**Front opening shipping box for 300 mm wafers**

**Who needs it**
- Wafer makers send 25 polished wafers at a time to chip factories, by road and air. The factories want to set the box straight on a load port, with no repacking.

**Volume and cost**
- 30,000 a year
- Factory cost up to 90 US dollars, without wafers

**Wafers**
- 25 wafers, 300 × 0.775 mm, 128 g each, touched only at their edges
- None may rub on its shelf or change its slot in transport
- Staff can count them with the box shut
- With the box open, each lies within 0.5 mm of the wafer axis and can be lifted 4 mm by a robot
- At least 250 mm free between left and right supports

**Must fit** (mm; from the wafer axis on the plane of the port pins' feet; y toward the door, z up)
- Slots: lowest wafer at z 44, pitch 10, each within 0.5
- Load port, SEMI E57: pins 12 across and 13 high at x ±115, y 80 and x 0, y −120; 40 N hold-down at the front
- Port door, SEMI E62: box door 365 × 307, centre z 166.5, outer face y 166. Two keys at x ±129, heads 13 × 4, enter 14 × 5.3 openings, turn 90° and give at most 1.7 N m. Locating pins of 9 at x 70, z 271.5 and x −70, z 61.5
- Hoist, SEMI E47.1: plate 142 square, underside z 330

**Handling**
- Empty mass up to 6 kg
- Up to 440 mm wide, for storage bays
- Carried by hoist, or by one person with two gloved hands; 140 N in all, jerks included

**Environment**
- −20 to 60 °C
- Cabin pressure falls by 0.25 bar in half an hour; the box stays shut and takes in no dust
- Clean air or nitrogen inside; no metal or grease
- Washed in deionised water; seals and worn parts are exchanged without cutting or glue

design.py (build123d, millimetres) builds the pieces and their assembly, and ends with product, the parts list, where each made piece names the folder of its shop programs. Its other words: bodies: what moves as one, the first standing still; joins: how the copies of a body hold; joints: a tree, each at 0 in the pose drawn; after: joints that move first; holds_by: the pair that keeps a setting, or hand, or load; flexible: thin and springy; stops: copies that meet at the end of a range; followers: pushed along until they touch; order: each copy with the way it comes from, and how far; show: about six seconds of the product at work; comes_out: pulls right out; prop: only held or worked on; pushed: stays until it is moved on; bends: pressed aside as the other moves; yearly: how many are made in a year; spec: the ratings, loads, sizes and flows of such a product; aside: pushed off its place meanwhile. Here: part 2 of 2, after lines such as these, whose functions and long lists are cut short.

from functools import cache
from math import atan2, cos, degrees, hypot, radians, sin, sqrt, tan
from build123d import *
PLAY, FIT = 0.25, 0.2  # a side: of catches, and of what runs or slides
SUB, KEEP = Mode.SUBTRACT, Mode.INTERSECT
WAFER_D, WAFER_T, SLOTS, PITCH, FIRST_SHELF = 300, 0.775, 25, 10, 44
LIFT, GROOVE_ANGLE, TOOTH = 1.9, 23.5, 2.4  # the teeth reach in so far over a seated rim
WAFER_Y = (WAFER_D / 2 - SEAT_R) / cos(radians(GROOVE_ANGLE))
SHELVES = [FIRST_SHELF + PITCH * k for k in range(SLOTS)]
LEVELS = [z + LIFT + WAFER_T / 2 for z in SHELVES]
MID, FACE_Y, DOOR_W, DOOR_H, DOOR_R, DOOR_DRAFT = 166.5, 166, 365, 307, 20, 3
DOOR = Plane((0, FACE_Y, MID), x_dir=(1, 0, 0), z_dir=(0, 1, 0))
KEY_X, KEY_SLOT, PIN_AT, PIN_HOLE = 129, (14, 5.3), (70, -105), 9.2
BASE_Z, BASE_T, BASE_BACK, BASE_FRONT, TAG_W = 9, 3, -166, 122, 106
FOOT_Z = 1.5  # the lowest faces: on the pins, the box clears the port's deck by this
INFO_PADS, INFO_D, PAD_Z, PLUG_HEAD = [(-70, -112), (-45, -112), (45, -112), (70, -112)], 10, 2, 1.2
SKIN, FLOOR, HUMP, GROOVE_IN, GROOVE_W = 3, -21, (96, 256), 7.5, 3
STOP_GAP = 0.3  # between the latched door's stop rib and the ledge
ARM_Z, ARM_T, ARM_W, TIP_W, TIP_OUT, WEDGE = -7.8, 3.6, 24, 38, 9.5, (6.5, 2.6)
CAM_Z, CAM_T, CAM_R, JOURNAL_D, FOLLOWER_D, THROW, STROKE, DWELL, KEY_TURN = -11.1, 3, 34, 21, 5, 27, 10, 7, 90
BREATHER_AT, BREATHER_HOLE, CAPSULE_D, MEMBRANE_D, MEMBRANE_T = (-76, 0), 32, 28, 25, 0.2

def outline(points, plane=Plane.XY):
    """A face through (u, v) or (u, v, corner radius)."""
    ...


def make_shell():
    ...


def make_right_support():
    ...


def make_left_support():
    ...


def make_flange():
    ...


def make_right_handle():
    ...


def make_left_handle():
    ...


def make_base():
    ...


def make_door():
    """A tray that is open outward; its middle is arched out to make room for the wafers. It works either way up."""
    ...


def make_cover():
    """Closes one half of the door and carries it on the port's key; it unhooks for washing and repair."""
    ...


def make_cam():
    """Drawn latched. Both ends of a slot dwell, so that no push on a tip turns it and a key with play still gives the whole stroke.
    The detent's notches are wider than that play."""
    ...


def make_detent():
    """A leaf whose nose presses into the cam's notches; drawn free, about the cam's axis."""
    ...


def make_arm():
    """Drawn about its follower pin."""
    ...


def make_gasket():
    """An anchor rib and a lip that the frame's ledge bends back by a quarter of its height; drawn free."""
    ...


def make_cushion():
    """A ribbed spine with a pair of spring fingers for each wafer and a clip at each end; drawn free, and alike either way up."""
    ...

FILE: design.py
def make_sleeve():
    """A grommet that holds the filter capsule in the door; z = 0 is the door's inner face."""
    r, bore = BREATHER_HOLE / 2, CAPSULE_D / 2 - 0.2
    section = [(bore - 1.5, -1.5), (r + 3, -1.5), (r + 3, 0), (r + 0.2, 0), (r + 0.2, SKIN), (r + 0.8, SKIN), (r - 0.6, SKIN + 2.5), (bore - 0.5, SKIN + 2.5),
               (bore - 0.5, SKIN + 1.5), (bore, SKIN + 1), (bore, 0), (bore - 1.5, 0)]
    with BuildPart() as p:
        revolve(outline(section, Plane.XZ), Axis.Z)
    return p.part


def make_capsule_half():
    """A ribbed funnel; two are welded rim to rim until they pinch the membrane. Half the rim has a ridge that melts into the other's groove."""
    r, seat, t = CAPSULE_D / 2, MEMBRANE_D / 2, 0.7 * MEMBRANE_T / 2
    section = [(seat + 0.2, 0), (r, 0), (r, 2), (3.5, 2.3), (3.2, 4.5), (2, 4.5), (2.1, 1.1), (seat - 1.5, 0.8), (seat - 1.5, t), (seat + 0.2, t)]
    with BuildPart() as p:
        revolve(outline(section, Plane.XZ), Axis.Z)
        for way, mode in ((-1, Mode.ADD), (1, SUB)):
            ridge = [(-way * (seat + u), way * v) for u, v in ((0.4, 0), (1.2, 0), (0.9, 0.4), (0.7, 0.4))]
            revolve(outline(ridge, Plane.XZ), Axis.Z, 180, mode=mode)
        with BuildSketch(Plane.XY.offset(0.3)), PolarLocations(7.3, 6):
            Rectangle(8, 0.8)
        extrude(amount=1)
    return p.part


def make_membrane():
    with BuildPart() as p:
        Cylinder(MEMBRANE_D / 2, MEMBRANE_T)
    return p.part


def make_plug():
    """Closes an info pad hole; its bead snaps over the base plate."""
    r, h = INFO_D / 2, BASE_Z + BASE_T - PAD_Z - PLUG_HEAD + FIT
    section = [(0, -PLUG_HEAD), (r + 2, -PLUG_HEAD), (r + 2, 0), (r, 0), (r, h), (r + 0.5, h), (r - 0.4, h + 2), (r - 1.3, h + 2), (r - 1.5, 0.3), (0, 0.3)]
    with BuildPart() as p:
        revolve(outline(section, Plane.XZ), Axis.Z)
    return p.part


def make_wafer():
    with BuildPart() as p:
        with BuildSketch():
            Circle(WAFER_D / 2)
            with Locations((0, -WAFER_D / 2)):
                Rectangle(sqrt(2), sqrt(2), rotation=45, mode=SUB)
        extrude(amount=WAFER_T / 2, both=True)
    return p.part


if __name__ == "__main__":
    datum = Pos(0, 0, -FOOT_Z)  # the port's datum plane lies under the floor that the box stands on
    on_door = datum * DOOR.location
    breather = on_door * Pos(*BREATHER_AT, FLOOR)
    cam, arm, detent, cover = make_cam(), make_arm(), make_detent(), make_cover()
    half, plug, wafer = make_capsule_half(), make_plug(), make_wafer()
    assembly = Compound(children=[
        datum * make_shell(),  # Shell-1
        datum * make_right_support(),  # Right wafer support-1
        datum * make_left_support(),  # Left wafer support-1
        datum * make_flange(),  # Robot flange-1
        datum * make_right_handle(),  # Right handle-1
        datum * make_left_handle(),  # Left handle-1
        datum * make_base(),  # Base plate-1
        *[datum * Pos(x, y, PAD_Z + PLUG_HEAD) * plug for x, y in INFO_PADS[1::2]],  # Info plug
        on_door * make_door(),  # Door-1
        *[on_door * Pos(x, 0, CAM_Z) * cam for x in (KEY_X, -KEY_X)],  # Cam
        *[on_door * Pos(x, 0, ARM_Z) * Rot(0, 0, turn) * Pos(0, THROW) * arm for x in (KEY_X, -KEY_X) for turn in (180, 0)],  # Latch arm
        *[on_door * Rot(0, 0, turn) * Pos(KEY_X, 0) * detent for turn in (0, 180)],  # Detent spring
        *[on_door * Rot(0, 0, turn) * cover for turn in (0, 180)],  # Latch cover
        on_door * make_gasket(),  # Gasket-1
        on_door * make_cushion(),  # Wafer cushion-1
        breather * make_sleeve(),  # Breather sleeve-1
        *[breather * Pos(0, 0, 2) * Rot(turn, 0, 0) * half for turn in (180, 0)],  # Filter capsule half
        breather * Pos(0, 0, 2) * make_membrane(),  # Filter membrane-1
        *[datum * Pos(0, WAFER_Y, z) * wafer for z in LEVELS],  # Wafer
    ])

WHITE = "#f1efe6 plastic"
WAFERS = [f"Wafer-{k + 1}" for k in range(SLOTS)]
CAMS = {"right cam": ("Cam-1", KEY_X, "Detent spring-1"), "left cam": ("Cam-2", -KEY_X, "Detent spring-2")}
ARMS = {f"{side} {end} arm": (f"Latch arm-{2 * i + j + 1}", f"{side} cam", way) for i, side in enumerate(("right", "left")) for j, (end, way) in enumerate((("upper", -1), ("lower", 1)))}
BREATHER = ["Breather sleeve-1", "Filter capsule half-1", "Filter capsule half-2", "Filter membrane-1"]
COVERS = ["Latch cover-1", "Latch cover-2"]
UP, DOWN, FRONT, BACK = [0, 0, 1], [0, 0, -1], [0, 1, 0], [0, -1, 0]
AXIS_Z = MID - FOOT_Z  # the door's middle over the floor
product = {
    "name": "Front opening shipping box for 300 mm wafers",
    "yearly": 30000,
    "pieces": {
        "Shell": {"folder": "shell", "material": "PC", "finish": "clear"},
        "Right wafer support": {"folder": "right_support", "material": "PC", "finish": "white plastic"},
        "Left wafer support": {"folder": "left_support", "material": "PC", "finish": "white plastic"},
        # the flange is of carbon fibre filled PC
        "Robot flange": {"folder": "flange", "material": "PC ESD", "finish": "black plastic"},
        "Right handle": {"folder": "right_handle", "material": "PC", "finish": WHITE},
        "Left handle": {"folder": "left_handle", "material": "PC", "finish": WHITE},
        "Base plate": {"folder": "base", "material": "PC", "finish": WHITE},
        "Info plug": {"folder": "plug", "material": "TPU", "finish": WHITE},
        "Door": {"folder": "door", "material": "PC", "finish": "clear"},
        "Cam": {"folder": "cam", "material": "PBT-GF30", "finish": WHITE},
        "Latch arm": {"folder": "arm", "material": "acetal (POM)", "finish": WHITE},
        "Detent spring": {"folder": "detent", "material": "acetal (POM)", "finish": WHITE, "flexible": True},
        "Latch cover": {"folder": "cover", "material": "PC", "finish": "clear"},
        "Gasket": {"folder": "gasket", "material": "TPE", "finish": "#dedbd0 plastic"},
        "Wafer cushion": {"folder": "cushion", "material": "acetal (POM)", "finish": WHITE, "flexible": True},
        "Breather sleeve": {"folder": "sleeve", "material": "TPE", "finish": "#dedbd0 plastic"},
        "Filter capsule half": {"folder": "capsule", "material": "PC", "finish": "clear"},
        "Filter membrane": {"bought": "backed PTFE filter membrane 25 x 0.2, pores 0.45 um", "material": "PTFE", "finish": "white plastic", "grams": 0.06},
        "Wafer": {"bought": "silicon wafer 300 x 0.775", "material": "silicon", "finish": "#33363f plastic", "grams": 128, "prop": True},
    },
    "bodies": {
        "box": ["Shell-1"],
        "door": ["Door-1", *COVERS, "Detent spring-1", "Detent spring-2", "Gasket-1", "Wafer cushion-1", *BREATHER],
        **{name: [copy] for name, (copy, *_) in (CAMS | ARMS).items()},
        "top wafer": WAFERS[-1:],
    },
    "joins": [
        ["Shell-1", "Right wafer support-1", "overmould"], ["Shell-1", "Left wafer support-1", "overmould"],
        *[[copy, "Shell-1", "snap"] for copy in ("Robot flange-1", "Right handle-1", "Left handle-1", "Base plate-1")],
        ["Info plug-1", "Base plate-1", "snap"], ["Info plug-2", "Base plate-1", "snap"],
        *[[copy, "Door-1", "snap"] for copy in (*COVERS, "Wafer cushion-1")],
        ["Gasket-1", "Door-1", "press"], ["Breather sleeve-1", "Door-1", "snap"], ["Filter capsule half-1", "Breather sleeve-1", "press"],
        ["Filter capsule half-1", "Filter capsule half-2", "weld"],
    ],
    "joints": [
        {"name": "door", "type": "slide", "on": "box", "moves": "door", "at": [0, FACE_Y, AXIS_Z], "axis": FRONT, "range": [-STOP_GAP, 340], "comes_out": True,
         "after": {cam: KEY_TURN for cam in CAMS}},
        *[{"name": cam, "type": "hinge", "on": "door", "moves": cam, "at": [x, FACE_Y + CAM_Z, AXIS_Z], "axis": BACK, "range": [0, KEY_TURN], "holds_by": [spring, copy]}
          for cam, (copy, x, spring) in CAMS.items()],
        *[{"name": arm, "type": "slide", "on": "door", "moves": arm, "at": [CAMS[cam][1], FACE_Y + ARM_Z, AXIS_Z - way * 90], "axis": [0, 0, way], "range": [0, STROKE]}
          for arm, (_, cam, way) in ARMS.items()],
        {"name": "top wafer", "type": "slide", "on": "box", "moves": "top wafer", "at": [0, 0, LEVELS[-1] - FOOT_Z], "axis": FRONT, "range": [0, 320], "comes_out": True,
         "after": {**{cam: KEY_TURN for cam in CAMS}, "door": 340}},
    ],
    "followers": [{"joint": arm, "between": [copy, CAMS[cam][0]], "pushed": True} for arm, (copy, cam, _) in ARMS.items()],
    # the slots' ends stop the cams
    "stops": [{"joint": "door", "at": -STOP_GAP, "between": ["Door-1", "Shell-1"]}, {"joint": "top wafer", "at": 0, "between": [WAFERS[-1], "Shell-1"]}],
    "bends": [["Wafer cushion-1", WAFERS[-1]], *[[spring, copy] for copy, _, spring in CAMS.values()]],
    "order": [
        {"group": "box", "steps": [
            {"put": ["Right wafer support-1", "Left wafer support-1"]},
            {"put": ["Shell-1"], "from": BACK, "travel": 300},  # it is moulded round the supports
            {"put": ["Base plate-1"], "from": DOWN, "travel": 80},
            {"put": ["Info plug-1", "Info plug-2"], "from": DOWN, "travel": 20},
            {"put": ["Robot flange-1"], "from": BACK, "travel": 250},
            {"put": ["Right handle-1", "Left handle-1"], "from": BACK, "travel": 290},
            {"put": WAFERS, "from": FRONT, "travel": 330}]},
        {"group": "capsule", "steps": [{"put": ["Filter capsule half-1"]}, {"put": ["Filter membrane-1"], "from": FRONT, "travel": 10},
                                       {"put": ["Filter capsule half-2"], "from": FRONT, "travel": 10}]},
        {"group": "breather", "steps": [{"put": ["Breather sleeve-1"]}, {"put": ["@capsule"], "from": FRONT, "travel": 15}]},
        {"put": ["Door-1"]},
        {"put": ["@breather"], "from": BACK, "travel": 20},
        {"put": ["Gasket-1"], "from": BACK, "travel": 15},
        {"put": ["Wafer cushion-1"], "from": BACK, "travel": 30},
        {"put": ["Cam-1", "Cam-2"], "from": FRONT, "travel": 25},
        {"put": ["Detent spring-1", "Detent spring-2"], "from": FRONT, "travel": 25},
        {"put": [copy for copy, *_ in ARMS.values()], "from": FRONT, "travel": 25},
        {"put": COVERS, "from": FRONT, "travel": 25},
        # the finished door meets the loaded box with its arms drawn in
        {"put": ["@box"], "from": BACK, "travel": 50, "aside": {copy: [0, 0, way * STROKE] for copy, _, way in ARMS.values()}},
    ],
    "show": [
        {"move": {cam: KEY_TURN for cam in CAMS}, "seconds": 1},
        {"move": {"door": 340}, "seconds": 1.2},
        {"move": {"top wafer": 300}, "seconds": 1},
        {"move": {"top wafer": 0}, "seconds": 1},
        {"move": {"door": 0}, "seconds": 1.2},
        {"move": {cam: 0 for cam in CAMS}, "seconds": 1},
    ],
    "spec": {
        "size": [395, 340, 338], "grams": 4900, "wafer": 300, "range_c": [-20, 60],
        "wetted": ["Shell-1", "Right wafer support-1", "Left wafer support-1", "Wafer cushion-1", "Door-1", "Gasket-1", *BREATHER], "meets": ["clean air", "N2"],
        "mates": [["Base plate-1", "FOUP base", [0, 0, -FOOT_Z], DOWN], ["Door-1", "FOUP door", [0, FACE_Y, AXIS_Z], FRONT],
                  ["Right wafer support-1", "wafer slots 300", [0, 0, SHELVES[SLOTS // 2] + LIFT - FOOT_Z], UP], ["Wafer-1", "wafer 300"]],
        "work": [{"drive": "right cam", "by": "motor", "out": "right upper arm", "travel": STROKE, "newtons": 40, "rated": 1700}],
        "loads": [{"on": "Robot flange-1", "newtons": 160, "way": UP}, {"on": "Right handle-1", "newtons": 80, "way": UP}, {"on": "Left handle-1", "newtons": 80, "way": UP},
                  {"on": "Base plate-1", "newtons": 40, "way": DOWN}, {"joint": "right cam", "newton_metres": 1.7}],
        "flows": [{"of": "air", "bar": 0.02, "bore": 3.5, **{end: [BREATHER_AT[0], FACE_Y + FLOOR + 2 + d, AXIS_Z - BREATHER_AT[1]] for end, d in (("in", 4), ("out", -4))}}],
    },
}
